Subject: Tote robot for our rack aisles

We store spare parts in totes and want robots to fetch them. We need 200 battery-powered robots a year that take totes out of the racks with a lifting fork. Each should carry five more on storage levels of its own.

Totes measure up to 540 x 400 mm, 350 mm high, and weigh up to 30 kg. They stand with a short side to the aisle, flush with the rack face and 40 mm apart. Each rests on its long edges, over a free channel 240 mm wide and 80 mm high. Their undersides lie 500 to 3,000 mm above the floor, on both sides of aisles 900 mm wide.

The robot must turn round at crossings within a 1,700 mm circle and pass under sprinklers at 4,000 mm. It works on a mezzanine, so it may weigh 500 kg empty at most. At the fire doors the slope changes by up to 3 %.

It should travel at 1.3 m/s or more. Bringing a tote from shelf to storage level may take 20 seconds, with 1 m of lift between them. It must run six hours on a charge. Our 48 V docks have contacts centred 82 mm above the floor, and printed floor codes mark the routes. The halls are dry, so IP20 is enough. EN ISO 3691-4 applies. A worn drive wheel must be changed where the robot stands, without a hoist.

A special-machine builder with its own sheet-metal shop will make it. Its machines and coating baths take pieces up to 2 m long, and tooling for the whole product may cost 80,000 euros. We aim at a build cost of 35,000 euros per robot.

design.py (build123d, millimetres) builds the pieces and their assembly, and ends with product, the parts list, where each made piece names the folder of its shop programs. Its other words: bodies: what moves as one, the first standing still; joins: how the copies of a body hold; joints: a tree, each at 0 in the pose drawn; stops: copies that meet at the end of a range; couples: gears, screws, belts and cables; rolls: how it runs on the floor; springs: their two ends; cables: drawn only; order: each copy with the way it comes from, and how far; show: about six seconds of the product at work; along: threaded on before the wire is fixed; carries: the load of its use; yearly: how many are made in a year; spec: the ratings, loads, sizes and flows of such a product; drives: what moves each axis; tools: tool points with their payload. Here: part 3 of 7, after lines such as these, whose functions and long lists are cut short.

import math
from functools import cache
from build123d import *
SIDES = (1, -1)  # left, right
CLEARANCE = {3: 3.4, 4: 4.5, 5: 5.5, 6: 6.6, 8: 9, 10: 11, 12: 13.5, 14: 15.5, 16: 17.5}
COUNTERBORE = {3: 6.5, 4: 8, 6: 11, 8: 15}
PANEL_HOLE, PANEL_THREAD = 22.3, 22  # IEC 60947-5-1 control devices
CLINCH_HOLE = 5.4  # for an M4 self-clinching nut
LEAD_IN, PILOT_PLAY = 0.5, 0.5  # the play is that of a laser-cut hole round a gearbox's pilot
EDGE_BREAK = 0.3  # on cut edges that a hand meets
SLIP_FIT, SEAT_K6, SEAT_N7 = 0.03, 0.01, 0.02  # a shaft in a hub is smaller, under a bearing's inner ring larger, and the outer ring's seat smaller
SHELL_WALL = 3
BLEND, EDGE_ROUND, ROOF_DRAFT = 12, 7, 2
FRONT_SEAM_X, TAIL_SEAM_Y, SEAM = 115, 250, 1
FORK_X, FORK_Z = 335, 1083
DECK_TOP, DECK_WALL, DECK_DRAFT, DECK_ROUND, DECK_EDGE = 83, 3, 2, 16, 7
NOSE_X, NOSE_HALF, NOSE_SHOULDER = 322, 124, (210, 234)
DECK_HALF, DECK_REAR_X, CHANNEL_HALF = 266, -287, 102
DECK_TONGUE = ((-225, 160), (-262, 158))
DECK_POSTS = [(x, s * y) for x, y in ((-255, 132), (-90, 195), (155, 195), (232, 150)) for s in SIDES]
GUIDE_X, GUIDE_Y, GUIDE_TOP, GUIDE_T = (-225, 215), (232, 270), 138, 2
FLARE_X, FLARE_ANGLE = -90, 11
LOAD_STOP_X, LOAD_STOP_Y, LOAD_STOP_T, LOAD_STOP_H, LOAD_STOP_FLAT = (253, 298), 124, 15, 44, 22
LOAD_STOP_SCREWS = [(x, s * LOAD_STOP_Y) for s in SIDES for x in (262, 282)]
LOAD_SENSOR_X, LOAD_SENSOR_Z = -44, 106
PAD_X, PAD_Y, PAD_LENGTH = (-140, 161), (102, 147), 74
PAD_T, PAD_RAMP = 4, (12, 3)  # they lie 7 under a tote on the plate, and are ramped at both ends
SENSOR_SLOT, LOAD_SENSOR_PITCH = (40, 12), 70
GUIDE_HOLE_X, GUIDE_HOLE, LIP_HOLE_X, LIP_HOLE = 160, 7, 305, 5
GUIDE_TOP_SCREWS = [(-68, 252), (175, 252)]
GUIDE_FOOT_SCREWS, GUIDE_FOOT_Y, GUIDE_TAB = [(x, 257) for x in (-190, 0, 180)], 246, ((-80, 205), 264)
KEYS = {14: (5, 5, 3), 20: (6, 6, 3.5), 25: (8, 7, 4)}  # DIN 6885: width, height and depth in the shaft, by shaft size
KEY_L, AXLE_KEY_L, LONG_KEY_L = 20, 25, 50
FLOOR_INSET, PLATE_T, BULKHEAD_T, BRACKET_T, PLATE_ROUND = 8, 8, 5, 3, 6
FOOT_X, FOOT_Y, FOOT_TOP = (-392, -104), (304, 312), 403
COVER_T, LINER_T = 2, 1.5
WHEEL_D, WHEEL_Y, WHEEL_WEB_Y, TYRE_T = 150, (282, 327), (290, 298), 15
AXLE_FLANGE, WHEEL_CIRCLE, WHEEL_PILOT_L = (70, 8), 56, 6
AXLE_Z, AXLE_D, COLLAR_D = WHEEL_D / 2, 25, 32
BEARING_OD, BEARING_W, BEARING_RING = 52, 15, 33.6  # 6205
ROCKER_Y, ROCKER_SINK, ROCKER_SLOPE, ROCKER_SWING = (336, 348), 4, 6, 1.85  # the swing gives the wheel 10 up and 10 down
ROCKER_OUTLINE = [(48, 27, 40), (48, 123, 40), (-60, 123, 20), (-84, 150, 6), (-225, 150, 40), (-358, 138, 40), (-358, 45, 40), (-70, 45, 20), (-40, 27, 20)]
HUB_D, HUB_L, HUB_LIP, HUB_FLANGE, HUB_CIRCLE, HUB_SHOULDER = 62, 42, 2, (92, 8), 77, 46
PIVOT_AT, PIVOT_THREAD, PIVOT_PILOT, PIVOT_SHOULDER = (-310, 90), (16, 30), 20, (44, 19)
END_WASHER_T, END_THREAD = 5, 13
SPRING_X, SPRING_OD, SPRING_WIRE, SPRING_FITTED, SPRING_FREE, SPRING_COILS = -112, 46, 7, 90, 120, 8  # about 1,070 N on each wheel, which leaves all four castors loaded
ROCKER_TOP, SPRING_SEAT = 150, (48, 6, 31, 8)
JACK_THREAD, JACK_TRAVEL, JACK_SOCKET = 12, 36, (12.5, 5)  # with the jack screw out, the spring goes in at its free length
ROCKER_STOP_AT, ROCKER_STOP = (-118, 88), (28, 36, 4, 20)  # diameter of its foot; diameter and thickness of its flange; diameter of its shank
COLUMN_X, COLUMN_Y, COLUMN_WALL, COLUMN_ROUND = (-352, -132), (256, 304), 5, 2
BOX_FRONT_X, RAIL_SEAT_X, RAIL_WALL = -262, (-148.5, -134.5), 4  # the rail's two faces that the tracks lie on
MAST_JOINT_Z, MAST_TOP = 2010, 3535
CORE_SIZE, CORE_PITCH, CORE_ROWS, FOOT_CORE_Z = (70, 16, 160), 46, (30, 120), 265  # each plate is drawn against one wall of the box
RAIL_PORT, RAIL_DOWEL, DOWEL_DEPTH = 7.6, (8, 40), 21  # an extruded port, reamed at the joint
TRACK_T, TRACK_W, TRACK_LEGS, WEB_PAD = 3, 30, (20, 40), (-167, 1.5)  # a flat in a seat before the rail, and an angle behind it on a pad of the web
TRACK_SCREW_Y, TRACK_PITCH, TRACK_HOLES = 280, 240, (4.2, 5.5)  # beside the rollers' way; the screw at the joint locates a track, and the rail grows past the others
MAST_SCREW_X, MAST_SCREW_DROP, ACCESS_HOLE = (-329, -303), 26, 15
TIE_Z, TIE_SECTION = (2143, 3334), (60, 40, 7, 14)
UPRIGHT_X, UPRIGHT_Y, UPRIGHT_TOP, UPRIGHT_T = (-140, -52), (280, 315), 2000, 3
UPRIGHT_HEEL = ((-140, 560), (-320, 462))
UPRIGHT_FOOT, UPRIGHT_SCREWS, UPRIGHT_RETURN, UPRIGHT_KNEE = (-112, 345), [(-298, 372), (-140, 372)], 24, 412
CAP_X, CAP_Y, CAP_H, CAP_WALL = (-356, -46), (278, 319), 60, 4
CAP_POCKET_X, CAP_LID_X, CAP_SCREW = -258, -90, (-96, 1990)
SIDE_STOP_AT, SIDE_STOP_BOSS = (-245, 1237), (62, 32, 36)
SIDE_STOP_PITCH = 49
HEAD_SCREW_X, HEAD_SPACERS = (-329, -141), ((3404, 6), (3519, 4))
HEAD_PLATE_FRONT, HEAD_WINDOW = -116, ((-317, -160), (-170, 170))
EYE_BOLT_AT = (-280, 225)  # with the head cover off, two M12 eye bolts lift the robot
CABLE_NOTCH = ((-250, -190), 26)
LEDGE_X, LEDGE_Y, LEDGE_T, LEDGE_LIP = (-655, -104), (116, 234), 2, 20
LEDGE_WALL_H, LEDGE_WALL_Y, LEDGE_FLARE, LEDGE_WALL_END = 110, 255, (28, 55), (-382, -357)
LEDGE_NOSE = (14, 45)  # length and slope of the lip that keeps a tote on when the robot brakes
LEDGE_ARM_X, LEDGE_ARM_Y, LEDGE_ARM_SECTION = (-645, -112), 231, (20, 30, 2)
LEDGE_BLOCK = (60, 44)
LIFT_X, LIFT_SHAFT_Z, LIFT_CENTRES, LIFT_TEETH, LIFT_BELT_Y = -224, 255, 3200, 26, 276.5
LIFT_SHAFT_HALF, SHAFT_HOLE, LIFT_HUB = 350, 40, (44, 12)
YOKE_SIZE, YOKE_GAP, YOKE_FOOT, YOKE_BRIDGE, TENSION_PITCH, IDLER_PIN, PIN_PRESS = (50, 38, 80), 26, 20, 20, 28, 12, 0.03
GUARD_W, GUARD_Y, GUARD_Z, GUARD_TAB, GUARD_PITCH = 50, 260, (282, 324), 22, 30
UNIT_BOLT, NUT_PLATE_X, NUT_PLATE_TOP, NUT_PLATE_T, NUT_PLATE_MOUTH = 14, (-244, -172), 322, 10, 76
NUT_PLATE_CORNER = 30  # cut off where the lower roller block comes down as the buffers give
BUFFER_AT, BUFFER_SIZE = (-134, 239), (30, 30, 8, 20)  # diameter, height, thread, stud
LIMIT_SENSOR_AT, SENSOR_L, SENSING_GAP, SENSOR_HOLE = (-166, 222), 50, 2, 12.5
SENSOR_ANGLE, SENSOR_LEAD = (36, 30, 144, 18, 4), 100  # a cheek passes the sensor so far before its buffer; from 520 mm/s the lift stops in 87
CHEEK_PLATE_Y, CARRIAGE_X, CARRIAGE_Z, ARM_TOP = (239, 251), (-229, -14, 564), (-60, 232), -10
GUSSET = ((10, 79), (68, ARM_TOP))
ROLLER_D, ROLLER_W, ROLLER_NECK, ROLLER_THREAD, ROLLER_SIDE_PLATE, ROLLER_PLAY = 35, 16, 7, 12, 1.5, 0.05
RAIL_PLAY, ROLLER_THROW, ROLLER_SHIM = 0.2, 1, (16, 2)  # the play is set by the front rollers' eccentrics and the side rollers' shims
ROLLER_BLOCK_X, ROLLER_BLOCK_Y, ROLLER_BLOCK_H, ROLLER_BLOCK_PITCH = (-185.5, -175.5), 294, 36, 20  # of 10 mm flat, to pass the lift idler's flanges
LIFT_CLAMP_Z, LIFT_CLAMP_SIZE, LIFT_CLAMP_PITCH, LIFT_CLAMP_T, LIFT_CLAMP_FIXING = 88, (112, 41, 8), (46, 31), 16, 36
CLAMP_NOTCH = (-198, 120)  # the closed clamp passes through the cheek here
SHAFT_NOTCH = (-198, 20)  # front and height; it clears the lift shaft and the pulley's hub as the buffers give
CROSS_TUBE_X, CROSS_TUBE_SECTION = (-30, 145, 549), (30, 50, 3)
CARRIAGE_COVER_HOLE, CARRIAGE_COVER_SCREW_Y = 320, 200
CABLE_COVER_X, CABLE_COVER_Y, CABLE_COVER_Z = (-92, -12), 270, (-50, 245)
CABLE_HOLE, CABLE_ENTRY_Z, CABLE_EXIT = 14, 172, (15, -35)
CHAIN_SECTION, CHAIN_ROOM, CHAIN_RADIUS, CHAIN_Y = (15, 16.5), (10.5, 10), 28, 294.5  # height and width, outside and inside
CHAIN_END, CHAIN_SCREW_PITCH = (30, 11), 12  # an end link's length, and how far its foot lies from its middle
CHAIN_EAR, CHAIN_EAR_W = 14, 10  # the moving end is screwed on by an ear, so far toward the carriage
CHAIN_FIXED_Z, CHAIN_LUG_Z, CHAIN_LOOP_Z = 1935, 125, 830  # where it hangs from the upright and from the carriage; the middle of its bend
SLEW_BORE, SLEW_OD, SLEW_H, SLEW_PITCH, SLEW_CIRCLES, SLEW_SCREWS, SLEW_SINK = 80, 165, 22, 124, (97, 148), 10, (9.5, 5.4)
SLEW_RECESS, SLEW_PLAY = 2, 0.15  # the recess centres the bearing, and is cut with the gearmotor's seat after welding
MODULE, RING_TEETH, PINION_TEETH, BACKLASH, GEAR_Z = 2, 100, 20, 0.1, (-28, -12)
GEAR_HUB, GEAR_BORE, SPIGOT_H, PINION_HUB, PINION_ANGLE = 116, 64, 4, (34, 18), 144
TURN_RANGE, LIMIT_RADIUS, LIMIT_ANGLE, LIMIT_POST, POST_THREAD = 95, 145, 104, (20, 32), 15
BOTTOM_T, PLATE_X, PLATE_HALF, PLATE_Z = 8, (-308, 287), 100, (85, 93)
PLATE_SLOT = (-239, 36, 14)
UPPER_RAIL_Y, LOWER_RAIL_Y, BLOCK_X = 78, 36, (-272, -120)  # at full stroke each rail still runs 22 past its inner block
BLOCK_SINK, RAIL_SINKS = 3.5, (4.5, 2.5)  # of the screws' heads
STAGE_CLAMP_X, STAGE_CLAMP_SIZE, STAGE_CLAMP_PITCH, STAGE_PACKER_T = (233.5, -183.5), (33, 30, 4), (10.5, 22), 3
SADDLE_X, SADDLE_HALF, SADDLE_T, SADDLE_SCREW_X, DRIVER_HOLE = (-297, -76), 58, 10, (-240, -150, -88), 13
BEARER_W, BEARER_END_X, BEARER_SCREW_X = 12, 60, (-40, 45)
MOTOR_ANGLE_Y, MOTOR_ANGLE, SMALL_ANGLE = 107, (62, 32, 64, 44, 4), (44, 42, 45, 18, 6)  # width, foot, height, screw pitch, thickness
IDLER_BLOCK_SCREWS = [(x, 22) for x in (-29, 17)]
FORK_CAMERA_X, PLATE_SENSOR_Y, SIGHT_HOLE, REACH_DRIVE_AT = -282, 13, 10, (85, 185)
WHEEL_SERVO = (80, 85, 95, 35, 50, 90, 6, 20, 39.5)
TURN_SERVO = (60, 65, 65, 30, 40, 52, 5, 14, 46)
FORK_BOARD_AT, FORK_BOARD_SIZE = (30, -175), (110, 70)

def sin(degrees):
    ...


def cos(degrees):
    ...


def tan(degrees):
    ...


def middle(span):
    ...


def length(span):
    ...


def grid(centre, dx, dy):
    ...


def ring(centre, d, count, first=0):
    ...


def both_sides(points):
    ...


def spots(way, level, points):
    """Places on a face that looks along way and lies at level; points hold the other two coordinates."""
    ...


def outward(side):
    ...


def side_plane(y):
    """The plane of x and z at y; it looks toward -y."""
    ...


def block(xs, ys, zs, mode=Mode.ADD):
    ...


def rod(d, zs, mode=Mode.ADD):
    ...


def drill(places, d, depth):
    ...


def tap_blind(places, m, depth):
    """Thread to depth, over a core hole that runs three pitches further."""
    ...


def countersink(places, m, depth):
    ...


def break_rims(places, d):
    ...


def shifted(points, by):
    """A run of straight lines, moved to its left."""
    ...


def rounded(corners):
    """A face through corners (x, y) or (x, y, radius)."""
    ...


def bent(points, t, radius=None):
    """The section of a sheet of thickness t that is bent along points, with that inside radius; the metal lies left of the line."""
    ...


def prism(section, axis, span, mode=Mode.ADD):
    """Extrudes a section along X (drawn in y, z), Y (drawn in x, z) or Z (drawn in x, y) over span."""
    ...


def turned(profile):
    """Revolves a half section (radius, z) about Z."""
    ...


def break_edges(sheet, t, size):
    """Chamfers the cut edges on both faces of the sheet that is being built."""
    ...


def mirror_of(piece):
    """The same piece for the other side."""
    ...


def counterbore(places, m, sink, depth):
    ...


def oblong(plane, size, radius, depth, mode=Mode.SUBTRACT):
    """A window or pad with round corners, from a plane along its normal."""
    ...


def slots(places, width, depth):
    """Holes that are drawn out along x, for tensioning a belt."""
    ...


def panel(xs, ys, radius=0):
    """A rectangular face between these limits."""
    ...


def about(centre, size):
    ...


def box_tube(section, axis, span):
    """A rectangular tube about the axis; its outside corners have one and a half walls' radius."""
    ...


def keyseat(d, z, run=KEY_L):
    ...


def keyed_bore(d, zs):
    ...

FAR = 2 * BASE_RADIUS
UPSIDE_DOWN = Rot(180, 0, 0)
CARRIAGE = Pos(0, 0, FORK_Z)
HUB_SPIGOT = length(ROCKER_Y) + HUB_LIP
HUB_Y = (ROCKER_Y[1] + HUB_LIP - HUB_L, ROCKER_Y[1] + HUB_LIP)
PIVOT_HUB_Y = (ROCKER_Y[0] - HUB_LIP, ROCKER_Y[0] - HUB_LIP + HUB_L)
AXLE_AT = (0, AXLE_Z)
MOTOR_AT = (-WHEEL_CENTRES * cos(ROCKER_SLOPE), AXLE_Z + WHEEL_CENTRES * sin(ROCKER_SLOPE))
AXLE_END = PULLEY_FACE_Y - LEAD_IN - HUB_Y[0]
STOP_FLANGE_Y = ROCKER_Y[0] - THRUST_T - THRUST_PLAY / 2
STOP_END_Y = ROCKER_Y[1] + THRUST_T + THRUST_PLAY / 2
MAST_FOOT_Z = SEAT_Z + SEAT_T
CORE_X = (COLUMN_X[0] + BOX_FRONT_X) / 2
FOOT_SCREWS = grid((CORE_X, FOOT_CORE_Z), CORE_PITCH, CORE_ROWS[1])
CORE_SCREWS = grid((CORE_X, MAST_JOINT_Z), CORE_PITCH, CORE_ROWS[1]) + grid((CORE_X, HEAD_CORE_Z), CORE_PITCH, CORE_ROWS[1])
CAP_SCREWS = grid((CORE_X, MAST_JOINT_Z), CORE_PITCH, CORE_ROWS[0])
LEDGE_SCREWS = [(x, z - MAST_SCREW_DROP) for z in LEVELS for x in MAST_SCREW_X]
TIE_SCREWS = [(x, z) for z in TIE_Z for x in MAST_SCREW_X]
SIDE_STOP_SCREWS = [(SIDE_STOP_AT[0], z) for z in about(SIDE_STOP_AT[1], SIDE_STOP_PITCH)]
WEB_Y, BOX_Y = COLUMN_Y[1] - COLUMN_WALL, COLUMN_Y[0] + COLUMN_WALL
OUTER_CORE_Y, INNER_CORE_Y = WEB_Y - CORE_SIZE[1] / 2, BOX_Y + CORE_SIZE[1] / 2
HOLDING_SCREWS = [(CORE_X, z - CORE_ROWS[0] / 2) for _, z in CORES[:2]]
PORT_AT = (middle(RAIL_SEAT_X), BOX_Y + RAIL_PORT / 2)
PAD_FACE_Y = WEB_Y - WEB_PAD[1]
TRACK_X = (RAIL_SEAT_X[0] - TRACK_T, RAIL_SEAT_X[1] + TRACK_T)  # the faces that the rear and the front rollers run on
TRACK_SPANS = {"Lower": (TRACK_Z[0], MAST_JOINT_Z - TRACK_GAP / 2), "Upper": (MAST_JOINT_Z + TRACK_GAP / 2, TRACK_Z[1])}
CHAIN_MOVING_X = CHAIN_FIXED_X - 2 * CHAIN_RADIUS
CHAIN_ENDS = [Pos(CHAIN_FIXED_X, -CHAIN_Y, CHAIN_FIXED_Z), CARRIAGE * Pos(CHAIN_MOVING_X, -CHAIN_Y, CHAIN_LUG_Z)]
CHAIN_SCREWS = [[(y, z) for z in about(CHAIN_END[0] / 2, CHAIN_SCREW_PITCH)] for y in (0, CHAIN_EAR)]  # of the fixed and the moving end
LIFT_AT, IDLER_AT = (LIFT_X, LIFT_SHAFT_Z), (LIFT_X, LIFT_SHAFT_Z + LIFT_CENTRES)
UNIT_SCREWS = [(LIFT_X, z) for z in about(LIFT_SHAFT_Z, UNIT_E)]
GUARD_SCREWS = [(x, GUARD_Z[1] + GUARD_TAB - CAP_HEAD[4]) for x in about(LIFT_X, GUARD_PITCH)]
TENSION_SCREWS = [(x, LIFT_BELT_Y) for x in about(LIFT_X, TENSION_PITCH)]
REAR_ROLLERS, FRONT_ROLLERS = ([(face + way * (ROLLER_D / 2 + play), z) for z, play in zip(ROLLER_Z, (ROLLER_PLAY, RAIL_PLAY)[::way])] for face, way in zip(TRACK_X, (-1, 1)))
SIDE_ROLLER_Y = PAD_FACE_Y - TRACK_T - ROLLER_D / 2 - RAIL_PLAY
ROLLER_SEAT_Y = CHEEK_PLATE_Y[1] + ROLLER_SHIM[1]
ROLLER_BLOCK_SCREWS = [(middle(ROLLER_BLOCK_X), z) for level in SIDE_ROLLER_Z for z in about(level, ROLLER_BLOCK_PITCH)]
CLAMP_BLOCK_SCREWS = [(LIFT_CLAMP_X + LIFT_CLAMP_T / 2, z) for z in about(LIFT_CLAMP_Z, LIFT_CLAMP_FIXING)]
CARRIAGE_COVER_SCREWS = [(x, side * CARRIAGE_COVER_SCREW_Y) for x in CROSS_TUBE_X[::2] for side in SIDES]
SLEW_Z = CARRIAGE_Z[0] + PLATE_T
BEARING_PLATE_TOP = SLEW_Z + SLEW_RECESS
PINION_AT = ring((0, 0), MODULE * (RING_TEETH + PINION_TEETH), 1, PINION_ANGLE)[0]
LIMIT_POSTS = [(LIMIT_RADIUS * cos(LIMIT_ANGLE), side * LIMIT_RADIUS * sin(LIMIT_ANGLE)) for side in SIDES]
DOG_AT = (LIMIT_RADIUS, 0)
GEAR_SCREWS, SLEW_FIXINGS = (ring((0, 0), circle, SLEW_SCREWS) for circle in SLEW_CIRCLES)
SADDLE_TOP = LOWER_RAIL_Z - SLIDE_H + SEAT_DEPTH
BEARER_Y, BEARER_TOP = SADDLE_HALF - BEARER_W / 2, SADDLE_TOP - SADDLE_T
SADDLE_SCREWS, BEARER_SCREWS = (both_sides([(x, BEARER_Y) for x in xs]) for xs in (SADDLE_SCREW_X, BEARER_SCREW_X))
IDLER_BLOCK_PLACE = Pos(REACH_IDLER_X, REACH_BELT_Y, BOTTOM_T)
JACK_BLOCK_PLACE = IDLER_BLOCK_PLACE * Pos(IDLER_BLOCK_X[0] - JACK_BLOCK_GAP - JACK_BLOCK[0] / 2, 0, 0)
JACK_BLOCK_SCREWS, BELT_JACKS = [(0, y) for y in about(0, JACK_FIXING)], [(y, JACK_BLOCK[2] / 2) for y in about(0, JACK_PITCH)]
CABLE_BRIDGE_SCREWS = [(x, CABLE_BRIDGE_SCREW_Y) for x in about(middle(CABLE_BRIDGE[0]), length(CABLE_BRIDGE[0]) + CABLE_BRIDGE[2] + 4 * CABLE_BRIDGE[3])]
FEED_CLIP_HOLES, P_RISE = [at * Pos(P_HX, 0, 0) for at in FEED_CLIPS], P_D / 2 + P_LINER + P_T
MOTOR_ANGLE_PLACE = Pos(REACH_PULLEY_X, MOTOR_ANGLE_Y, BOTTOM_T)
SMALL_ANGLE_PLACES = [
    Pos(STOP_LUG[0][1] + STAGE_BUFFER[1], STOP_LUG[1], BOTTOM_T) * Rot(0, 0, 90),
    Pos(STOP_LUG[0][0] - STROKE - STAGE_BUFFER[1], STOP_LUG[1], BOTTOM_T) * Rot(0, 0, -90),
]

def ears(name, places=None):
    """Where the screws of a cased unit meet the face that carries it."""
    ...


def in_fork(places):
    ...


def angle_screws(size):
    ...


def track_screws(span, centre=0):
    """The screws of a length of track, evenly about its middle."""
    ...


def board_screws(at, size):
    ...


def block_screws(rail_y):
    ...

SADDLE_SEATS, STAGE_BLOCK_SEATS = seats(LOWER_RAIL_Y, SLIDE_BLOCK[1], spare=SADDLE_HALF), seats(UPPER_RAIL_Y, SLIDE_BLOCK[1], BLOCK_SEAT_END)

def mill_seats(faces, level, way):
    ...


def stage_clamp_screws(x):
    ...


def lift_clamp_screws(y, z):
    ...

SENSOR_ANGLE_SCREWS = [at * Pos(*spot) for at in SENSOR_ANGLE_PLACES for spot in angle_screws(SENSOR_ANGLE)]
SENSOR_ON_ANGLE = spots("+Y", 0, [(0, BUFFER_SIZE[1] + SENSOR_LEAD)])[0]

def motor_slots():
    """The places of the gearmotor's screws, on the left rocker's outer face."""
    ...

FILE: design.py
def rocker_plate():
    inner, outer = ROCKER_Y
    with BuildPart() as rocker:
        prism(rounded(ROCKER_OUTLINE), "Y", ROCKER_Y)
        drill(spots("+Y", outer, [AXLE_AT, PIVOT_AT]), HUB_D, outer - inner)
        slots(spots("+Y", outer, [MOTOR_AT]), WHEEL_SERVO[4] + PILOT_PLAY, outer - inner)
        shank, travel = ROCKER_STOP[3], 2 * math.dist(ROCKER_STOP_AT, PIVOT_AT) * tan(ROCKER_SWING)
        oblong(Plane(spots("+Y", outer, [ROCKER_STOP_AT])[0] * Rot(0, 0, 90)), (shank + travel, shank + SEAM), shank, inner - outer)
        drill(spots("+Y", outer, ring(PIVOT_AT, HUB_CIRCLE, 4, 45)), CLEARANCE[6], outer - inner)
        counterbore(spots("+Y", outer, ring(AXLE_AT, HUB_CIRCLE, 4, 45)), 6, ROCKER_SINK, outer - inner)
        tap_blind(spots("+Z", ROCKER_TOP, [(SPRING_X, middle(ROCKER_Y))]), 6, 14)
    return rocker.part


def make_left_rocker():
    """Swings on its pivot, and carries the wheel's hub and the gearmotor, which slides back to tension the belt."""
    with BuildPart() as rocker:
        add(rocker_plate())
        slots(motor_slots(), CLEARANCE[6], length(ROCKER_Y))
        slots(motor_slots(), COUNTERBORE[6], ROCKER_SINK)
    return rocker.part


def make_right_rocker():
    return mirror_of(make_left_rocker())


def hub_profile():
    """Half section of a hub for two 6205 bearings, with z from the face of its flange."""
    top, bottom, flange = HUB_SPIGOT, HUB_SPIGOT - HUB_L, -HUB_FLANGE[1]
    body, rim, seat, shoulder, c = (HUB_D - SLIP_FIT) / 2, HUB_FLANGE[0] / 2, (BEARING_OD - SEAT_N7) / 2, HUB_SHOULDER / 2, LEAD_IN
    outside = [(body - c, top), (body, top - c), (body, 0), (rim, 0), (rim, flange), (body, flange), (body, bottom + c), (body - c, bottom)]
    inside = [(seat + c, bottom), (seat, bottom + c), (seat, bottom + BEARING_W), (shoulder, bottom + BEARING_W), (shoulder, top - BEARING_W), (seat, top - BEARING_W), (seat, top - c), (seat + c, top)]
    return outside + inside


def make_hub():
    with BuildPart() as hub:
        turned(hub_profile())
        drill(spots("+Z", 0, ring((0, 0), HUB_CIRCLE, 4, 45)), 6, HUB_FLANGE[1])
    return hub.part


def make_bearing_spacer():
    with BuildPart() as spacer:
        rod(COLLAR_D, (0, HUB_L - 2 * BEARING_W))
        rod(AXLE_D + 1, (0, HUB_L - 2 * BEARING_W), Mode.SUBTRACT)
    return spacer.part

def axle_profile():
    """With z from the collar that the inner bearing lies against; the outer end stops short of its washer, and the wheel is bolted to the flange."""
    face, outer = WHEEL_WEB_Y[1] - HUB_Y[0], AXLE_END
    rim, back, inner = AXLE_FLANGE[0] / 2, face + AXLE_FLANGE[1], face - WHEEL_PILOT_L
    slip, seat, c = (AXLE_D - SLIP_FIT) / 2, (AXLE_D + SEAT_K6) / 2, LEAD_IN
    return [(0, outer), (slip - c, outer), (slip, outer - c), (slip, HUB_L + c), (seat, HUB_L), (seat, 0), (COLLAR_D / 2, 0), (COLLAR_D / 2, back), (rim, back),
            (rim, face), (slip, face), (slip, inner + c), (slip - c, inner), (0, inner)]


AXLE_KEYSEAT = (AXLE_END - AXLE_KEY_L / 2 + KEYS[AXLE_D][0] / 2, AXLE_KEY_L + KEYS[AXLE_D][0])  # its middle and length; it runs out at the axle's end


def make_axle():
    with BuildPart() as axle:
        turned(axle_profile())
        tap_blind([Pos(0, 0, AXLE_END)], 6, END_THREAD)
        drill(spots("-Z", WHEEL_WEB_Y[1] - HUB_Y[0], ring((0, 0), WHEEL_CIRCLE, 6)), 6, AXLE_FLANGE[1])
        keyseat(AXLE_D, *AXLE_KEYSEAT)
    return axle.part


def pivot_profile():
    """With z from the mast foot's outer face."""
    collar, end = PIVOT_HUB_Y[0] - FOOT_Y[1], PIVOT_HUB_Y[1] - LEAD_IN - FOOT_Y[1]
    shoulder, shoulder_l = PIVOT_SHOULDER[0] / 2, PIVOT_SHOULDER[1]
    seat, pilot, thread, c = (AXLE_D + SEAT_K6) / 2, (PIVOT_PILOT - SLIP_FIT) / 2, PIVOT_THREAD[0] / 2, LEAD_IN
    pilot_end, relief, tip = 3 - PLATE_T, thread - 1.5, -PIVOT_THREAD[1]
    return [(0, end), (seat - c, end), (seat, end - c), (seat, collar), (COLLAR_D / 2, collar), (COLLAR_D / 2, shoulder_l), (shoulder, shoulder_l), (shoulder, 0), (pilot, 0),
            (pilot, pilot_end + c), (pilot - c, pilot_end), (relief, pilot_end), (relief, pilot_end - 4), (thread, pilot_end - 4), (thread, tip + 1), (thread - 1, tip), (0, tip)]


def make_pivot_pin():
    profile = pivot_profile()
    with BuildPart() as pin:
        turned(profile)
        tap_blind([Pos(0, 0, profile[0][1])], 6, END_THREAD)
    return pin.part


def stop_profile():
    """With z from the mast foot's outer face."""
    foot, flange, t, shank = ROCKER_STOP
    face, end, bore = STOP_FLANGE_Y - FOOT_Y[1], STOP_END_Y - FOOT_Y[1], CLEARANCE[12] / 2
    return [(bore, end), (shank / 2 - LEAD_IN, end), (shank / 2, end - LEAD_IN), (shank / 2, face), (flange / 2, face), (flange / 2, face - t), (foot / 2, face - t), (foot / 2, 0), (bore, 0)]


def make_rocker_stop():
    """Stands in a slot of the rocker, whose ends it meets; its flange and washer guide the rocker and take the wheel's side load."""
    with BuildPart() as stop:
        turned(stop_profile())
    return stop.part


def make_end_washer():
    with BuildPart() as washer:
        rod(COLLAR_D, (0, END_WASHER_T))
        countersink([Pos(0, 0, END_WASHER_T)], 6, END_WASHER_T)
    return washer.part


def seat_profile():
    d, t, spigot, spigot_h = SPRING_SEAT
    return [(0, t + spigot_h), (spigot / 2 - 1, t + spigot_h), (spigot / 2, t + spigot_h - 1), (spigot / 2, t), (d / 2, t), (d / 2, 0), (0, 0)]


def make_spring_seat():
    top = seat_profile()[0][1]
    with BuildPart() as seat:
        turned(seat_profile())
        drill([Pos(0, 0, top)], 6, top)
    return seat.part


def make_spring_cap():
    """The jack screw's tip stands in its socket."""
    with BuildPart() as cap:
        turned(seat_profile())
        drill([UPSIDE_DOWN], *JACK_SOCKET)
    return cap.part


def make_rocker_spring():
    with BuildPart() as spring:
        rod(SPRING_OD, (0, SPRING_FITTED))
        rod(SPRING_OD - 2 * SPRING_WIRE, (0, SPRING_FITTED), Mode.SUBTRACT)
    return spring.part


# ---------------------------------------------------------------- mast


def column_section():
    """The left column's extrusion: a box at the rear, a web, and the rail that carries the tracks. Its outline, its two hollows and the rail's port."""
    (rear, front), (inner, outer), (back, seat), r = COLUMN_X, COLUMN_Y, RAIL_SEAT_X, COLUMN_ROUND
    shoulder = inner + TRACK_W
    outline = [(rear, inner, r), (BOX_FRONT_X, inner, r), (BOX_FRONT_X, WEB_Y, r), (WEB_PAD[0] - WEB_PAD[1], WEB_Y), (WEB_PAD[0], PAD_FACE_Y), (back, PAD_FACE_Y), (back, inner, r / 2),
               (seat, inner, r / 2), (seat, shoulder), (front, shoulder, r / 2), (front, outer, r), (rear, outer, r)]
    box = panel((rear + COLUMN_WALL, BOX_FRONT_X - COLUMN_WALL), (BOX_Y, WEB_Y), r / 2)
    rail = panel((back + RAIL_WALL, seat - RAIL_WALL), (BOX_Y + RAIL_PORT + COLUMN_WALL, WEB_Y), r / 2)
    with BuildSketch() as port:
        with Locations(PORT_AT):
            Circle(RAIL_PORT / 2)
    return rounded(outline), box, rail, port.sketch


def track_holes(lower):
    """The place and size of each hole through a column's rail."""
    span = TRACK_SPANS["Lower" if lower else "Upper"]
    places = spots("+X", RAIL_SEAT_X[1], track_screws(span, middle(span)))
    return [(at, TRACK_HOLES[abs(at.position.Z - MAST_JOINT_Z) > TRACK_PITCH]) for at in places]


def dowel_hole(lower):
    """The place and size of the joint's dowel hole; the dowel is pressed into the lower column."""
    return spots("+Z" if lower else "-Z", MAST_JOINT_Z, [PORT_AT])[0], RAIL_DOWEL[0] - (PIN_PRESS if lower else 0)


def column(span):
    def within(way, level, points):
        return spots(way, level, [p for p in points if span[0] < p[1] < span[1]])

    inner, outer = COLUMN_Y
    outline, *hollows = column_section()
    with BuildPart() as piece:
        prism(outline, "Z", span)
        for hollow in hollows:
            prism(hollow, "Z", span, Mode.SUBTRACT)
        drill(within("+Y", outer, LEDGE_SCREWS + TIE_SCREWS), ACCESS_HOLE, COLUMN_WALL)
        break_rims(within("+Y", outer, LEDGE_SCREWS + TIE_SCREWS), ACCESS_HOLE)
        drill(within("-Y", inner, LEDGE_SCREWS + TIE_SCREWS + CORE_SCREWS) + within("+Y", outer, FOOT_SCREWS + CAP_SCREWS), CLEARANCE[8], COLUMN_WALL)
        mouth, d = dowel_hole(span[0] < LIFT_SHAFT_Z)
        drill([mouth], d, DOWEL_DEPTH)
        for at, d in track_holes(span[0] < LIFT_SHAFT_Z):
            drill([at], d, length(RAIL_SEAT_X))
        if span[0] < LIFT_SHAFT_Z:
            drill(within("+Y", outer, [LIFT_AT]), SHAFT_HOLE, COLUMN_WALL)
            drill(within("+Y", outer, UNIT_SCREWS), CLEARANCE[UNIT_BOLT], COLUMN_WALL)
            drill(within("+Y", outer, GUARD_SCREWS), CLEARANCE[5], COLUMN_WALL)
            countersink(within("+Y", outer, HOLDING_SCREWS), 5, COLUMN_WALL)
        else:
            drill(within("+Y", outer, [(x, z) for x in HEAD_SCREW_X for z, _ in HEAD_SPACERS]), 3, COLUMN_WALL)
    return piece.part


def make_left_lower_column():  # in two lengths, joined under the cap
    return column((MAST_FOOT_Z, MAST_JOINT_Z))


def cable_notch():
    span, depth = CABLE_NOTCH
    return panel(span, about(MAST_JOINT_Z, 2 * depth), PLATE_ROUND)


def make_right_lower_column():
    with BuildPart() as piece:
        add(mirror_of(make_left_lower_column()))
        drill(spots("-Y", -COLUMN_Y[1], [SIDE_STOP_AT]), CABLE_HOLE + 4, COLUMN_WALL)
        drill(spots("-Y", -COLUMN_Y[1], SIDE_STOP_SCREWS), CLEARANCE[4], COLUMN_WALL)
        prism(cable_notch(), "Y", (-COLUMN_Y[1], -WEB_Y), Mode.SUBTRACT)
    return piece.part


def make_left_upper_column():
    return column((MAST_JOINT_Z, MAST_TOP))


def make_right_upper_column():
    return mirror_of(make_left_upper_column())


def make_column_core():
    """A tapped plate inside a column's box, at the foot, the joint and the head; it lies free of the walls that it isn't screwed to."""
    width, depth, height = CORE_SIZE
    with BuildPart() as core:
        prism(panel(about(0, width), about(0, depth), COLUMN_ROUND), "Z", about(0, height))
        drill(spots("+Y", depth / 2, [spot for rows in CORE_ROWS for spot in grid((0, 0), CORE_PITCH, rows)]), 8, depth)
        drill(spots("+Y", depth / 2, [(0, -CORE_ROWS[0] / 2)]), 5, depth)
        tap_blind([Pos(0, 0, height / 2)], 8, 20)
    return core.part


def track_strip(span):
    """The front rollers' track, about its middle; it lies against the shoulder of its seat."""
    with BuildPart() as strip:
        block((RAIL_SEAT_X[1], TRACK_X[1]), (COLUMN_Y[0], COLUMN_Y[0] + TRACK_W), about(0, length(span)))
        countersink(spots("+X", TRACK_X[1], track_screws(span)), 4, TRACK_T)
    return strip.part


def track_angle(span):
    """The rear and side rollers' track, about its middle; the strip's screws draw it into the corner of rail and web."""
    (x, y), (along_web, along_rail) = (RAIL_SEAT_X[0], PAD_FACE_Y), TRACK_LEGS
    section = [(x, y), (x - along_web, y), (x - along_web, y - TRACK_T), (x - TRACK_T, y - TRACK_T), (x - TRACK_T, y - along_rail), (x, y - along_rail)]
    with BuildPart() as angle:
        prism(rounded(section), "Z", about(0, length(span)))
        drill(spots("+X", x, track_screws(span)), 4, TRACK_T)
    return angle.part


def make_lower_track_strip():
    return track_strip(TRACK_SPANS["Lower"])


def make_upper_track_strip():
    return track_strip(TRACK_SPANS["Upper"])


def make_lower_track_angle():
    return track_angle(TRACK_SPANS["Lower"])


def make_upper_track_angle():
    return track_angle(TRACK_SPANS["Upper"])


def make_nut_plate():
    """Takes a bearing unit's bolts inside the column; it stands on the column's seat, which keeps it from turning, and is open round the pulley."""
    (rear, front), (low, high) = NUT_PLATE_X, about(LIFT_SHAFT_Z, NUT_PLATE_MOUTH)
    throat, r = LIFT_X + NUT_PLATE_MOUTH / 2, BRACKET_T
    corner = [(front, NUT_PLATE_TOP - NUT_PLATE_CORNER, r), (front - NUT_PLATE_CORNER, NUT_PLATE_TOP, r)]
    outline = [(rear, MAST_FOOT_Z, r), (front, MAST_FOOT_Z, r), *corner, (rear, NUT_PLATE_TOP, r), (rear, high, r), (throat, high, 2 * BLEND), (throat, low, 2 * BLEND), (rear, low, r)]
    with BuildPart() as plate:
        prism(rounded(outline), "Y", (0, NUT_PLATE_T))
        drill(spots("+Y", NUT_PLATE_T, UNIT_SCREWS), UNIT_BOLT, NUT_PLATE_T)
    return plate.part


def tie_section():
    width, height, flange, web = TIE_SECTION
    quarter = [(width / 2, height / 2, 1), (width / 2 - flange, height / 2, 1), (width / 2 - flange, web / 2, COLUMN_ROUND)]
    half = quarter + [(-x, z, r) for x, z, r in quarter[::-1]]
    return rounded(half + [(-x, -z, r) for x, z, r in half])


def make_cross_tie():
    with BuildPart() as tie:
        prism(tie_section(), "Y", (-COLUMN_Y[0], COLUMN_Y[0]))
        for side in SIDES:
            tap_blind(spots(outward(side), side * COLUMN_Y[0], [(x, 0) for x in about(0, length(MAST_SCREW_X))]), 8, 23)
    return tie.part


def make_head_plate():
    top = MAST_TOP + PLATE_T
    with BuildPart() as plate:
        prism(panel((COLUMN_X[0], HEAD_PLATE_FRONT), (-COLUMN_Y[1], COLUMN_Y[1]), PLATE_ROUND), "Z", (MAST_TOP, top))
        prism(panel(*HEAD_WINDOW, BLEND), "Z", (MAST_TOP, top), Mode.SUBTRACT)
        holes = ((both_sides([(CORE_X, INNER_CORE_Y)]), CLEARANCE[8]), (both_sides(TENSION_SCREWS), CLEARANCE[8]), (both_sides([BUFFER_AT]), CLEARANCE[8]),
                 (both_sides([EYE_BOLT_AT]), CLEARANCE[12]))
        for points, d in holes:
            drill(spots("+Z", top, points), d, PLATE_T)
        drill(SENSOR_ANGLE_SCREWS[2:], 5, PLATE_T)
    return plate.part


def make_idler_yoke():
    """About the idler's axis; two screws draw it up to tension the belt, and nuts lock them."""
    width, depth, height = YOKE_SIZE
    top = height - YOKE_FOOT
    with BuildPart() as yoke:
        block(about(0, width), about(0, depth), (-YOKE_FOOT, top))
        block(about(0, width), about(0, YOKE_GAP), (-YOKE_FOOT, top - YOKE_BRIDGE), Mode.SUBTRACT)
        drill(spots("+Y", depth / 2, [(0, 0)]), IDLER_PIN - PIN_PRESS, depth)
        drill(spots("+Z", top, [(x, 0) for x in about(0, TENSION_PITCH)]), 8, YOKE_BRIDGE)
    return yoke.part


def make_nip_guard():
    """Fills the gap between a belt's runs over the lift pulley."""
    low, top = GUARD_Z
    with BuildPart() as guard:
        prism(bent([(GUARD_Y, low), (GUARD_Y, top), (WEB_Y, top), (WEB_Y, top + GUARD_TAB)], COVER_T), "X", about(0, GUARD_W))
        drill(spots("+Y", WEB_Y, [(x - LIFT_X, z) for x, z in GUARD_SCREWS]), CLEARANCE[5], COVER_T)
    return guard.part


def make_left_upright(edge=EDGE_BREAK):
    """The white brace before a column; its heel is screwed to the mast foot, and the right one holds the energy chain."""
    (rear, front), (inner, outer), t = UPRIGHT_X, UPRIGHT_Y, UPRIGHT_T
    heel_top, heel = UPRIGHT_HEEL
    web = [(rear, UPRIGHT_KNEE), heel_top, (*heel, t), (heel[0], UPRIGHT_FOOT[1], t), (*UPRIGHT_FOOT, t), (UPRIGHT_FOOT[0], UPRIGHT_KNEE)]
    with BuildPart() as upright:
        prism(bent([(front - UPRIGHT_RETURN, inner), (front, inner), (front, outer), (rear, outer)], t), "Z", (UPRIGHT_KNEE, UPRIGHT_TOP))
        prism(rounded(web), "Y", (outer - t, outer))
        break_edges(upright, t, edge)
        drill(spots("+Y", outer, UPRIGHT_SCREWS), CLEARANCE[6], t)
        drill(spots("+Y", outer, [CAP_SCREW]), CLINCH_HOLE, t)
    return upright.part


def make_right_upright(edge=EDGE_BREAK):
    with BuildPart() as upright:
        add(mirror_of(make_left_upright(edge)))
        countersink(chain_screws(0), 3, UPRIGHT_T)
    return upright.part


def chain_screws(k):
    """Where the screws of the chain's fixed (0) or moving (1) end enter the 3 mm plate that carries it."""
    return [CHAIN_ENDS[k] * spot for spot in spots("+X", CHAIN_END[1] + BRACKET_T, CHAIN_SCREWS[k])]


def make_left_cap():
    """Lies over the column's joint and holds the upright's top; the fork's cables run in its pocket."""
    low, high = about(MAST_JOINT_Z, CAP_H)
    face, floor = COLUMN_Y[1], UPRIGHT_Y[1]
    with BuildPart() as cap:
        block(CAP_X, (face, CAP_Y[1]), (low, high))
        block((CAP_LID_X, CAP_X[1]), (CAP_Y[0], face), (low, high))
        prism(cap_pocket(), "Y", (CAP_Y[0], floor), Mode.SUBTRACT)
        counterbore(spots("+Y", CAP_Y[1], CAP_SCREWS), 8, 8, CAP_Y[1] - face)
        drill(spots("+Y", CAP_Y[1], [CAP_SCREW]), CLEARANCE[4], CAP_WALL)
    return cap.part


def cap_pocket():
    low, high = about(MAST_JOINT_Z, CAP_H)
    mouth, front, r = UPRIGHT_X[0] - SEAM, UPRIGHT_X[1] + SEAM / 2, PLATE_ROUND
    return rounded([(CAP_POCKET_X, low + CAP_WALL, r), (mouth, low + CAP_WALL), (mouth, low - BLEND), (front, low - BLEND), (front, high - CAP_WALL, r), (CAP_POCKET_X, high - CAP_WALL, r)])


def make_right_cap():
    return mirror_of(make_left_cap())


def boss_profile():
    d, height, bore = SIDE_STOP_BOSS
    return [(PANEL_HOLE / 2, height), (d / 2 - LEAD_IN, height), (d / 2, height - LEAD_IN), (d / 2, 0), (bore / 2, 0), (bore / 2, height - SHELL_WALL), (PANEL_HOLE / 2, height - SHELL_WALL)]


def make_stop_boss():
    with BuildPart() as boss:
        turned(boss_profile())
        tap_blind(spots("-Z", 0, [(0, y) for y in about(0, SIDE_STOP_PITCH)]), 4, 9)
    return boss.part


def make_left_ledge(edge=EDGE_BREAK):
    """One sheet: the flat with its inner lip and its raised nose, the flared side wall and the rear stop."""
    t, (rear, front), (inner, outer) = LEDGE_T, LEDGE_X, LEDGE_Y
    flat = 2 * t  # from an outside face to where a bend begins
    wall = [(LEDGE_WALL_Y - t, LEDGE_WALL_H), (LEDGE_WALL_Y - t, LEDGE_FLARE[1]), (outer - t, LEDGE_FLARE[0]), (outer - t, 0)]
    nose = (front + LEDGE_NOSE[0] * cos(LEDGE_NOSE[1]), LEDGE_NOSE[0] * sin(LEDGE_NOSE[1]))
    flare = Vector(0, LEDGE_WALL_Y - outer, length(LEDGE_FLARE))
    with BuildPart() as side_wall:
        prism(bent([*wall, (outer - flat - t, 0)], t), "X", (rear + flat, LEDGE_WALL_END[1]))
        on_flare = Plane((0, *wall[2]), x_dir=(1, 0, 0), z_dir=Vector(1, 0, 0).cross(flare))
        notch = [(LEDGE_WALL_END[0], -LEDGE_WALL_H), (0, -LEDGE_WALL_H), (0, flare.length - t), (LEDGE_WALL_END[1], flare.length - t), (LEDGE_WALL_END[0], t)]
        extrude(on_flare * rounded(notch), amount=LEDGE_WALL_H, both=True, mode=Mode.SUBTRACT)
        break_edges(side_wall, t, edge)
    with BuildPart() as lip:
        prism(bent([(inner + flat + t, 0), (inner, 0), (inner, -LEDGE_LIP)], t), "X", (rear + flat, front - t))
        break_edges(lip, t, edge)
    with BuildPart() as ledge:
        prism(bent([nose, (front, 0), (rear + t, 0), (rear + t, LEDGE_FLARE[0])], t), "Y", (inner + flat, outer - flat))
        stop = [(inner + flat, flat), (outer - flat, flat), (outer - flat, LEDGE_FLARE[0]), (LEDGE_WALL_Y, LEDGE_FLARE[1]), (LEDGE_WALL_Y, LEDGE_WALL_H), (inner + flat, LEDGE_WALL_H, BLEND)]
        prism(rounded(stop), "X", (rear, rear + t))
        break_edges(ledge, t, edge)
        add([lip.part, side_wall.part])
    return ledge.part


def make_right_ledge(edge=EDGE_BREAK):
    return mirror_of(make_left_ledge(edge))


def make_ledge_arm():
    with BuildPart() as arm:
        box_tube(LEDGE_ARM_SECTION, "X", LEDGE_ARM_X)
    return arm.part


def make_ledge_block():
    depth = COLUMN_Y[0] - LEDGE_ARM_Y
    with BuildPart() as piece:
        Box(LEDGE_BLOCK[0], depth, LEDGE_BLOCK[1])
        drill(spots("+Y", depth / 2, [(x, 0) for x in about(0, length(MAST_SCREW_X))]), 8, depth)
    return piece.part


LIFT_KEYS = {LIFT_BELT_Y: KEY_L, 0: LONG_KEY_L, -LIFT_BELT_Y: KEY_L}  # the middle one carries both belts' torque


def lift_shaft_profile():
    r, end = (AXLE_D - SLIP_FIT) / 2, LIFT_SHAFT_HALF
    return [(0, end), (r - 1, end), (r, end - 1), (r, 1 - end), (r - 1, -end), (0, -end)]


def make_lift_shaft():
    with BuildPart() as shaft:
        turned(lift_shaft_profile())
        for z, run in LIFT_KEYS.items():
            keyseat(AXLE_D, z, run)
    return shaft.part


# ---------------------------------------------------------------- carriage, with z from the fork's level


def make_left_carriage_cheek():
    (rear, shoulder, front), (low, high), inner = CARRIAGE_X, CARRIAGE_Z, CHEEK_PLATE_Y[0]
    t, r = length(CHEEK_PLATE_Y), PLATE_ROUND
    notch = [(rear, low + SHAFT_NOTCH[1], r), (SHAFT_NOTCH[0], low + SHAFT_NOTCH[1], r), (SHAFT_NOTCH[0], low, r)]
    outline = [*notch, (front, low), (front, ARM_TOP), (*GUSSET[1], r), (*GUSSET[0], r), (shoulder, GUSSET[0][1], r), (shoulder, high, r), (rear, high, r)]
    with BuildPart() as cheek:
        prism(rounded(outline), "Y", CHEEK_PLATE_Y)
        prism(panel((-FAR, CLAMP_NOTCH[0]), about(LIFT_CLAMP_Z, CLAMP_NOTCH[1]), BRACKET_T), "Y", CHEEK_PLATE_Y, Mode.SUBTRACT)
        drill(spots("-Y", inner, REAR_ROLLERS + [(x, z + ROLLER_THROW) for x, z in FRONT_ROLLERS]), ROLLER_THREAD, t)
        countersink(spots("-Y", inner, ROLLER_BLOCK_SCREWS), 6, t)
        countersink(spots("-Y", inner, CLAMP_BLOCK_SCREWS), 8, t)
    return cheek.part


def make_right_carriage_cheek():
    with BuildPart() as cheek:
        add(mirror_of(make_left_carriage_cheek()))
        oblong(Plane(spots("+Y", -CHEEK_PLATE_Y[0], [CABLE_EXIT])[0]), (3 * CABLE_HOLE, CABLE_HOLE), CABLE_HOLE, -length(CHEEK_PLATE_Y))
    return cheek.part


def make_cross_tube():
    with BuildPart() as tube:
        box_tube(CROSS_TUBE_SECTION, "Y", (-CHEEK_PLATE_Y[0], CHEEK_PLATE_Y[0]))
        drill(spots("+Z", CROSS_TUBE_SECTION[1] / 2, both_sides([(0, CARRIAGE_COVER_SCREW_Y)])), 3, CROSS_TUBE_SECTION[2])
    return tube.part


def make_bearing_plate(recess=True):
    """About the turning axis; it carries the slewing bearing in a recess, and the turn's gearmotor."""
    rear, front = CROSS_TUBE_X[1] + CROSS_TUBE_SECTION[0] / 2 - FORK_X, CROSS_TUBE_X[2] - CROSS_TUBE_SECTION[0] / 2 - FORK_X
    with BuildPart() as plate:
        block((rear, front), (-CHEEK_PLATE_Y[0], CHEEK_PLATE_Y[0]), (CARRIAGE_Z[0], BEARING_PLATE_TOP))
        holes = (([(0, 0)], SLEW_PITCH + 2), (SLEW_FIXINGS, 5), ([PINION_AT], TURN_SERVO[4]), (ring(PINION_AT, TURN_SERVO[5], 4, 45), CLEARANCE[5]),
                 (LIMIT_POSTS, CLEARANCE[8]), ([DOG_AT], SENSOR_HOLE))
        for points, d in holes:
            drill(spots("+Z", BEARING_PLATE_TOP, points), d, PLATE_T + SLEW_RECESS)
        drill(in_fork(ears("Small drive")[:2]), 4, PLATE_T + SLEW_RECESS)
        drill(FEED_CLIP_HOLES[:1], 5, PLATE_T + SLEW_RECESS)
        if recess:
            rod(SLEW_OD + SLEW_PLAY, (SLEW_Z, BEARING_PLATE_TOP), Mode.SUBTRACT)
    return plate.part


def make_carriage_cover():
    top = ARM_TOP + COVER_T
    with BuildPart() as cover:
        block((CROSS_TUBE_X[0] - CROSS_TUBE_SECTION[0] / 2, CARRIAGE_X[2]), (SEAM - CHEEK_PLATE_Y[0], CHEEK_PLATE_Y[0] - SEAM), (ARM_TOP, top))
        drill(spots("+Z", top, [(FORK_X, 0)]), CARRIAGE_COVER_HOLE, COVER_T)
        drill(spots("+Z", top, CARRIAGE_COVER_SCREWS), CLEARANCE[3], COVER_T)
    return cover.part


def make_cable_cover(edge=EDGE_BREAK):
    (rear, front), base = CABLE_COVER_X, -CHEEK_PLATE_Y[1]
    with BuildPart() as cover:
        prism(bent([(rear, base), (rear, -CABLE_COVER_Y), (front, -CABLE_COVER_Y), (front, base)], COVER_T), "Z", CABLE_COVER_Z)
        for x, z in ((rear, CABLE_ENTRY_Z), (front, CABLE_COVER_Z[0])):  # the cable's way in and out
            block(about(x, 4 * COVER_T), (base, base - CABLE_HOLE), about(z, 4 * CABLE_HOLE), Mode.SUBTRACT)
        break_edges(cover, COVER_T, edge)
    return cover.part


def make_cable_lug():
    """Carries the energy chain's moving end."""
    face, tip, r = CHAIN_MOVING_X + CHAIN_END[1], CHAIN_EAR - CHAIN_Y - CHAIN_EAR_W / 2, BRACKET_T
    low, high = CHAIN_LUG_Z, CHAIN_LUG_Z + CHAIN_END[0]
    with BuildPart() as lug:
        prism(rounded([(-CHEEK_PLATE_Y[1], low), (tip, low, r), (tip, high, r), (-CHEEK_PLATE_Y[1], high)]), "X", (face, face + BRACKET_T))
        countersink([CARRIAGE.inverse() * at for at in chain_screws(1)], 3, BRACKET_T)
    return lug.part


def make_roller_block():
    """With y from its shim."""
    t, reach = length(ROLLER_BLOCK_X), ROLLER_BLOCK_Y - ROLLER_SEAT_Y
    with BuildPart() as piece:
        block(about(0, t), (0, reach), about(0, ROLLER_BLOCK_H))
        drill(spots("+X", t / 2, [(SIDE_ROLLER_Y - ROLLER_SEAT_Y, 0)]), ROLLER_THREAD, t)
        tap_blind(spots("-Y", 0, [(0, z) for z in about(0, ROLLER_BLOCK_PITCH)]), 6, 13)
    return piece.part


def make_roller_shim():
    """Its thickness is chosen to suit the mast's width; it slides in over the slackened screws."""
    (width, t), rear = ROLLER_SHIM, -length(ROLLER_BLOCK_X) / 2
    with BuildPart() as shim:
        block((rear, rear + width), (-t, 0), about(0, ROLLER_BLOCK_H))
        for z in about(0, ROLLER_BLOCK_PITCH):
            oblong(side_plane(0).shift_origin((rear, 0, z)), (CLEARANCE[6] - 2 * rear, CLEARANCE[6]), CLEARANCE[6], t)
    return shim.part


def make_clamp_block():
    """With y from the cheek; a toothed plate draws both ends of the lift belt against it."""
    belt, t = LIFT_BELT_Y - CHEEK_PLATE_Y[1], LIFT_CLAMP_T
    with BuildPart() as piece:
        block(about(0, t), (0, belt + LIFT_CLAMP_SIZE[1] / 2), about(0, LIFT_CLAMP_SIZE[0]))
        drill(spots("+X", t / 2, lift_clamp_screws(belt, 0)), CLEARANCE[5], t)
        tap_blind(spots("-Y", 0, [(0, z) for z in about(0, LIFT_CLAMP_FIXING)]), 8, 17)
    return piece.part


# ---------------------------------------------------------------- fork turn


def gear_outline(teeth):
    """Involute teeth of 20 degrees; one tooth lies on +x."""
    pitch = MODULE * teeth / 2
    base, tip, root = pitch * cos(20), pitch + MODULE, pitch - 1.25 * MODULE

    def half_tooth(r):
        pressure = math.acos(min(1, base / r))
        return math.degrees((math.pi * MODULE - 2 * BACKLASH) / (4 * pitch) + tan(20) - math.radians(20) - math.tan(pressure) + pressure)

    def at(r, angle):
        return (r * cos(angle), r * sin(angle))

    start = max(base, root)
    flank = [(r, half_tooth(r)) for r in (start, (start + tip) / 2, tip)]
    tooth = [Edge.make_three_point_arc(*[at(r, way * turn) for r, turn in flank]) for way in SIDES]
    tooth += [Edge.make_line(at(root, way * flank[0][1]), at(start, way * flank[0][1])) for way in SIDES if start > root]
    tooth.append(Edge.make_three_point_arc(*[at(tip, way * flank[2][1]) for way in (-1, 0, 1)]))
    tooth.append(Edge.make_three_point_arc(at(root, flank[0][1]), at(root, 180 / teeth), at(root, 360 / teeth - flank[0][1])))
    return Face(Wire.combine([Rot(0, 0, 360 * k / teeth) * edge for k in range(teeth) for edge in tooth])[0])


def cut_teeth(teeth):
    """Takes the gaps out of a blank's rim."""
    rim = Face(Wire.make_circle(MODULE * (teeth + 4) / 2), [gear_outline(teeth).outer_wire()])
    prism(rim, "Z", GEAR_Z, Mode.SUBTRACT)


def ring_gear_profile():
    """The blank: a spigot for the bearing below, and one for the fork's bottom plate above."""
    spigot, hub, rim, bore, c = (SLEW_BORE - SLIP_FIT) / 2, GEAR_HUB / 2, MODULE * (RING_TEETH + 2) / 2, GEAR_BORE / 2, LEAD_IN
    seat, (low, high) = SLEW_Z + SLEW_H, GEAR_Z
    return [(spigot - c, SPIGOT_H), (spigot, SPIGOT_H - c), (spigot, 0), (hub, 0), (hub, high), (rim, high), (rim, low), (hub, low), (hub, seat), (spigot, seat),
            (spigot, seat - SPIGOT_H + c), (spigot - c, seat - SPIGOT_H), (bore + 1, seat - SPIGOT_H), (bore, seat - SPIGOT_H + 1), (bore, SPIGOT_H - 1), (bore + 1, SPIGOT_H)]


def make_ring_gear():
    with BuildPart() as gear:
        turned(ring_gear_profile())
        drill(spots("+Z", 0, GEAR_SCREWS), CLEARANCE[5], -SLEW_Z - SLEW_H)
        cut_teeth(RING_TEETH)
    return gear.part

def pinion_profile():
    hub, rim, bore, (low, high) = PINION_HUB[0] / 2, MODULE * (PINION_TEETH + 2) / 2, TURN_SERVO[7] / 2, GEAR_Z
    foot = low - PINION_HUB[1]
    return [(bore, high), (rim, high), (rim, low), (hub, low), (hub, foot + LEAD_IN), (hub - LEAD_IN, foot), (bore, foot)]


PINION_SCREW_Z = GEAR_Z[0] - PINION_HUB[1] / 2


def make_pinion():
    with BuildPart() as pinion:
        turned(pinion_profile())
        keyed_bore(TURN_SERVO[7], (SLEW_Z, 0))
        drill(spots("+X", PINION_HUB[0] / 2, [(0, PINION_SCREW_Z)]), 5, PINION_HUB[0] / 2)
        cut_teeth(PINION_TEETH)
    return pinion.part


def make_limit_post():
    with BuildPart() as post:
        rod(LIMIT_POST[0], (0, LIMIT_POST[1]))
        tap_blind([UPSIDE_DOWN], 8, POST_THREAD)
    return post.part


# ---------------------------------------------------------------- fork


def make_bottom_plate():
    gap = DECK_WALL + SEAM
    line = shifted([(NOSE_X, 0), (NOSE_X, NOSE_HALF), NOSE_SHOULDER, (NOSE_SHOULDER[0], DECK_HALF)], gap)
    tail = shifted([(GUIDE_X[0], DECK_HALF), *DECK_TONGUE, (DECK_REAR_X, CHANNEL_HALF)], gap)
    half = [(*line[1], BLEND), (*line[2], DECK_ROUND), line[3], tail[0], (*tail[1], DECK_ROUND), (*tail[2], BLEND), (tail[3][0] + gap, CHANNEL_HALF - gap), (SADDLE_X[0], CHANNEL_HALF - gap)]
    angles = [at * Pos(*spot) for at in SMALL_ANGLE_PLACES for spot in angle_screws(SMALL_ANGLE)] + [MOTOR_ANGLE_PLACE * Pos(*spot) for spot in angle_screws(MOTOR_ANGLE)]
    with BuildPart() as plate:
        prism(rounded(half + [(x, -y, *r) for x, y, *r in half[::-1]]), "Z", (0, BOTTOM_T))
        holes = (([(0, 0)], SLEW_BORE), ([DOG_AT], CLEARANCE[8]), (SADDLE_SCREWS + BEARER_SCREWS, 6), (DECK_POSTS + both_sides(GUIDE_FOOT_SCREWS) + CABLE_BRIDGE_SCREWS, 4),
                 (board_screws(FORK_BOARD_AT, FORK_BOARD_SIZE), 3))
        for points, d in holes:
            drill(spots("+Z", BOTTOM_T, points), d, BOTTOM_T)
        countersink(spots("+Z", BOTTOM_T, GEAR_SCREWS), 5, BOTTOM_T)
        drill(angles + [IDLER_BLOCK_PLACE * Pos(*spot) for spot in IDLER_BLOCK_SCREWS], 6, BOTTOM_T)
        drill(FEED_CLIP_HOLES[1:] + [JACK_BLOCK_PLACE * Pos(*spot) for spot in JACK_BLOCK_SCREWS], 5, BOTTOM_T)
        drill(in_fork(ears("Small drive")[2:] + ears("Fork camera") + ears("Fork sensor") + ears("Home switch")), 4, BOTTOM_T)
    return plate.part


def guide_line(shift=0):
    """The face of the left guide, from its flared mouth to its front end."""
    inner = GUIDE_Y[0]
    return shifted([(GUIDE_X[0], inner + (FLARE_X - GUIDE_X[0]) * tan(FLARE_ANGLE)), (FLARE_X, inner), (GUIDE_X[1] - 2 * GUIDE_T, inner)], shift)


def make_left_side_panel(edge=EDGE_BREAK):
    (rear, front), (inner, outer), t = GUIDE_X, GUIDE_Y, GUIDE_T
    flat, (mouth, knee, _) = 2 * t, guide_line()
    with BuildPart() as end:
        prism(bent([(front, inner + SEAM), (front, outer), (0, outer)], t), "Z", (t, GUIDE_TOP - flat))
        break_edges(end, t, edge)
    with BuildPart() as side:
        prism(bent([(GUIDE_FOOT_Y, -t), (outer, -t), (outer, GUIDE_TOP), (inner, GUIDE_TOP)], t), "X", (rear, front - flat))
        prism(rounded([mouth, knee, (rear, inner)]), "Z", (GUIDE_TOP - t, GUIDE_TOP), Mode.SUBTRACT)
        break_edges(side, t, edge)
        add(end.part)
        drill(spots("+Z", GUIDE_TOP, GUIDE_TOP_SCREWS) + spots("-Z", -t, GUIDE_FOOT_SCREWS), CLEARANCE[4], t)
    return side.part


def make_right_side_panel(edge=EDGE_BREAK):
    return mirror_of(make_left_side_panel(edge))


def make_left_guide():
    inner, t, top = GUIDE_Y[0], GUIDE_T, GUIDE_TOP - GUIDE_T
    tab, tab_y = GUIDE_TAB
    with BuildPart() as guide:
        prism(bent(guide_line(), t), "Z", (DECK_TOP + SEAM, top - 2 * t))
        prism(bent([(tab_y, top), (inner, top), (inner, LOAD_SENSOR_Z)], t), "X", tab)
        oblong(side_plane(inner).shift_origin((LOAD_SENSOR_X, inner, LOAD_SENSOR_Z)), SENSOR_SLOT, SENSOR_SLOT[1], -t)
        drill(spots("-Y", inner, [(x, LOAD_SENSOR_Z) for x in about(LOAD_SENSOR_X, LOAD_SENSOR_PITCH)]), CLEARANCE[3], t)
        drill(spots("-Y", inner, [(GUIDE_HOLE_X, LOAD_SENSOR_Z)]), GUIDE_HOLE, t)
        drill(spots("+Z", top, GUIDE_TOP_SCREWS), CLINCH_HOLE, t)
    return guide.part


def make_right_guide():
    return mirror_of(make_left_guide())


def make_load_stop():
    rear, front = LOAD_STOP_X
    with BuildPart() as stop:
        prism(rounded([(rear, 0), (front, 0), (front, PLATE_ROUND), (rear + LOAD_STOP_FLAT, LOAD_STOP_H, BRACKET_T), (rear, LOAD_STOP_H, BRACKET_T)]), "Y", about(0, LOAD_STOP_T))
        tap_blind(spots("-Z", 0, [(x, 0) for x, _ in LOAD_STOP_SCREWS[:2]]), 4, 11)
    return stop.part


def make_rest_pad():
    (rear, front), (run, rise) = about(0, PAD_LENGTH), PAD_RAMP
    with BuildPart() as pad:
        prism(rounded([(rear, PAD_Y[0]), (front, PAD_Y[0]), (front, PAD_Y[1], BLEND), (rear, PAD_Y[1], BLEND)]), "Z", (0, PAD_T))
        prism(rounded([(rear, 0), (front, 0), (front, PAD_T - rise), (front - run, PAD_T), (rear + run, PAD_T), (rear, PAD_T - rise)]), "Y", PAD_Y, Mode.INTERSECT)
    return pad.part


def make_saddle(milled=True):
    """Carries the lower rails' blocks and the second belt's anchor."""
    with BuildPart() as saddle:
        block(SADDLE_X, (-SADDLE_HALF, SADDLE_HALF), (BEARER_TOP, SADDLE_TOP))
        drill(spots("+Z", SADDLE_TOP, SADDLE_SCREWS), CLEARANCE[6], SADDLE_T)
        drill(spots("+Z", SADDLE_TOP, [(PLATE_SLOT[0], PLATE_SENSOR_Y)]), SIGHT_HOLE + 1, SADDLE_T)
        counterbore(spots("-Z", BEARER_TOP, block_screws(LOWER_RAIL_Y) + stage_clamp_screws(STAGE_CLAMP_X[1])), 3, BLOCK_SINK, SADDLE_T)
        if milled:
            mill_seats(SADDLE_SEATS, SADDLE_TOP, 1)
    return saddle.part


def make_saddle_bearer():
    """Takes the saddle's moment over the bottom plate to both sides of the ring gear's hub."""
    with BuildPart() as bearer:
        block((SADDLE_X[0], BEARER_END_X), about(0, BEARER_W), (BOTTOM_T, BEARER_TOP))
        drill(spots("+Z", BEARER_TOP, [(x, 0) for x in SADDLE_SCREW_X + BEARER_SCREW_X]), CLEARANCE[6], BEARER_TOP - BOTTOM_T)
    return bearer.part


def bent_angle(size):
    """The angle, and the places of its screws."""
    width, foot, height, _, t = size
    prism(bent([(-foot, 0), (0, 0), (0, height)], t), "X", about(0, width))
    return spots("+Z", t, angle_screws(size))


def make_sensor_angle():
    with BuildPart() as piece:
        drill(bent_angle(SENSOR_ANGLE), CLEARANCE[5], SENSOR_ANGLE[4])
        drill([SENSOR_ON_ANGLE], SENSOR_HOLE, SENSOR_ANGLE[4])
    return piece.part
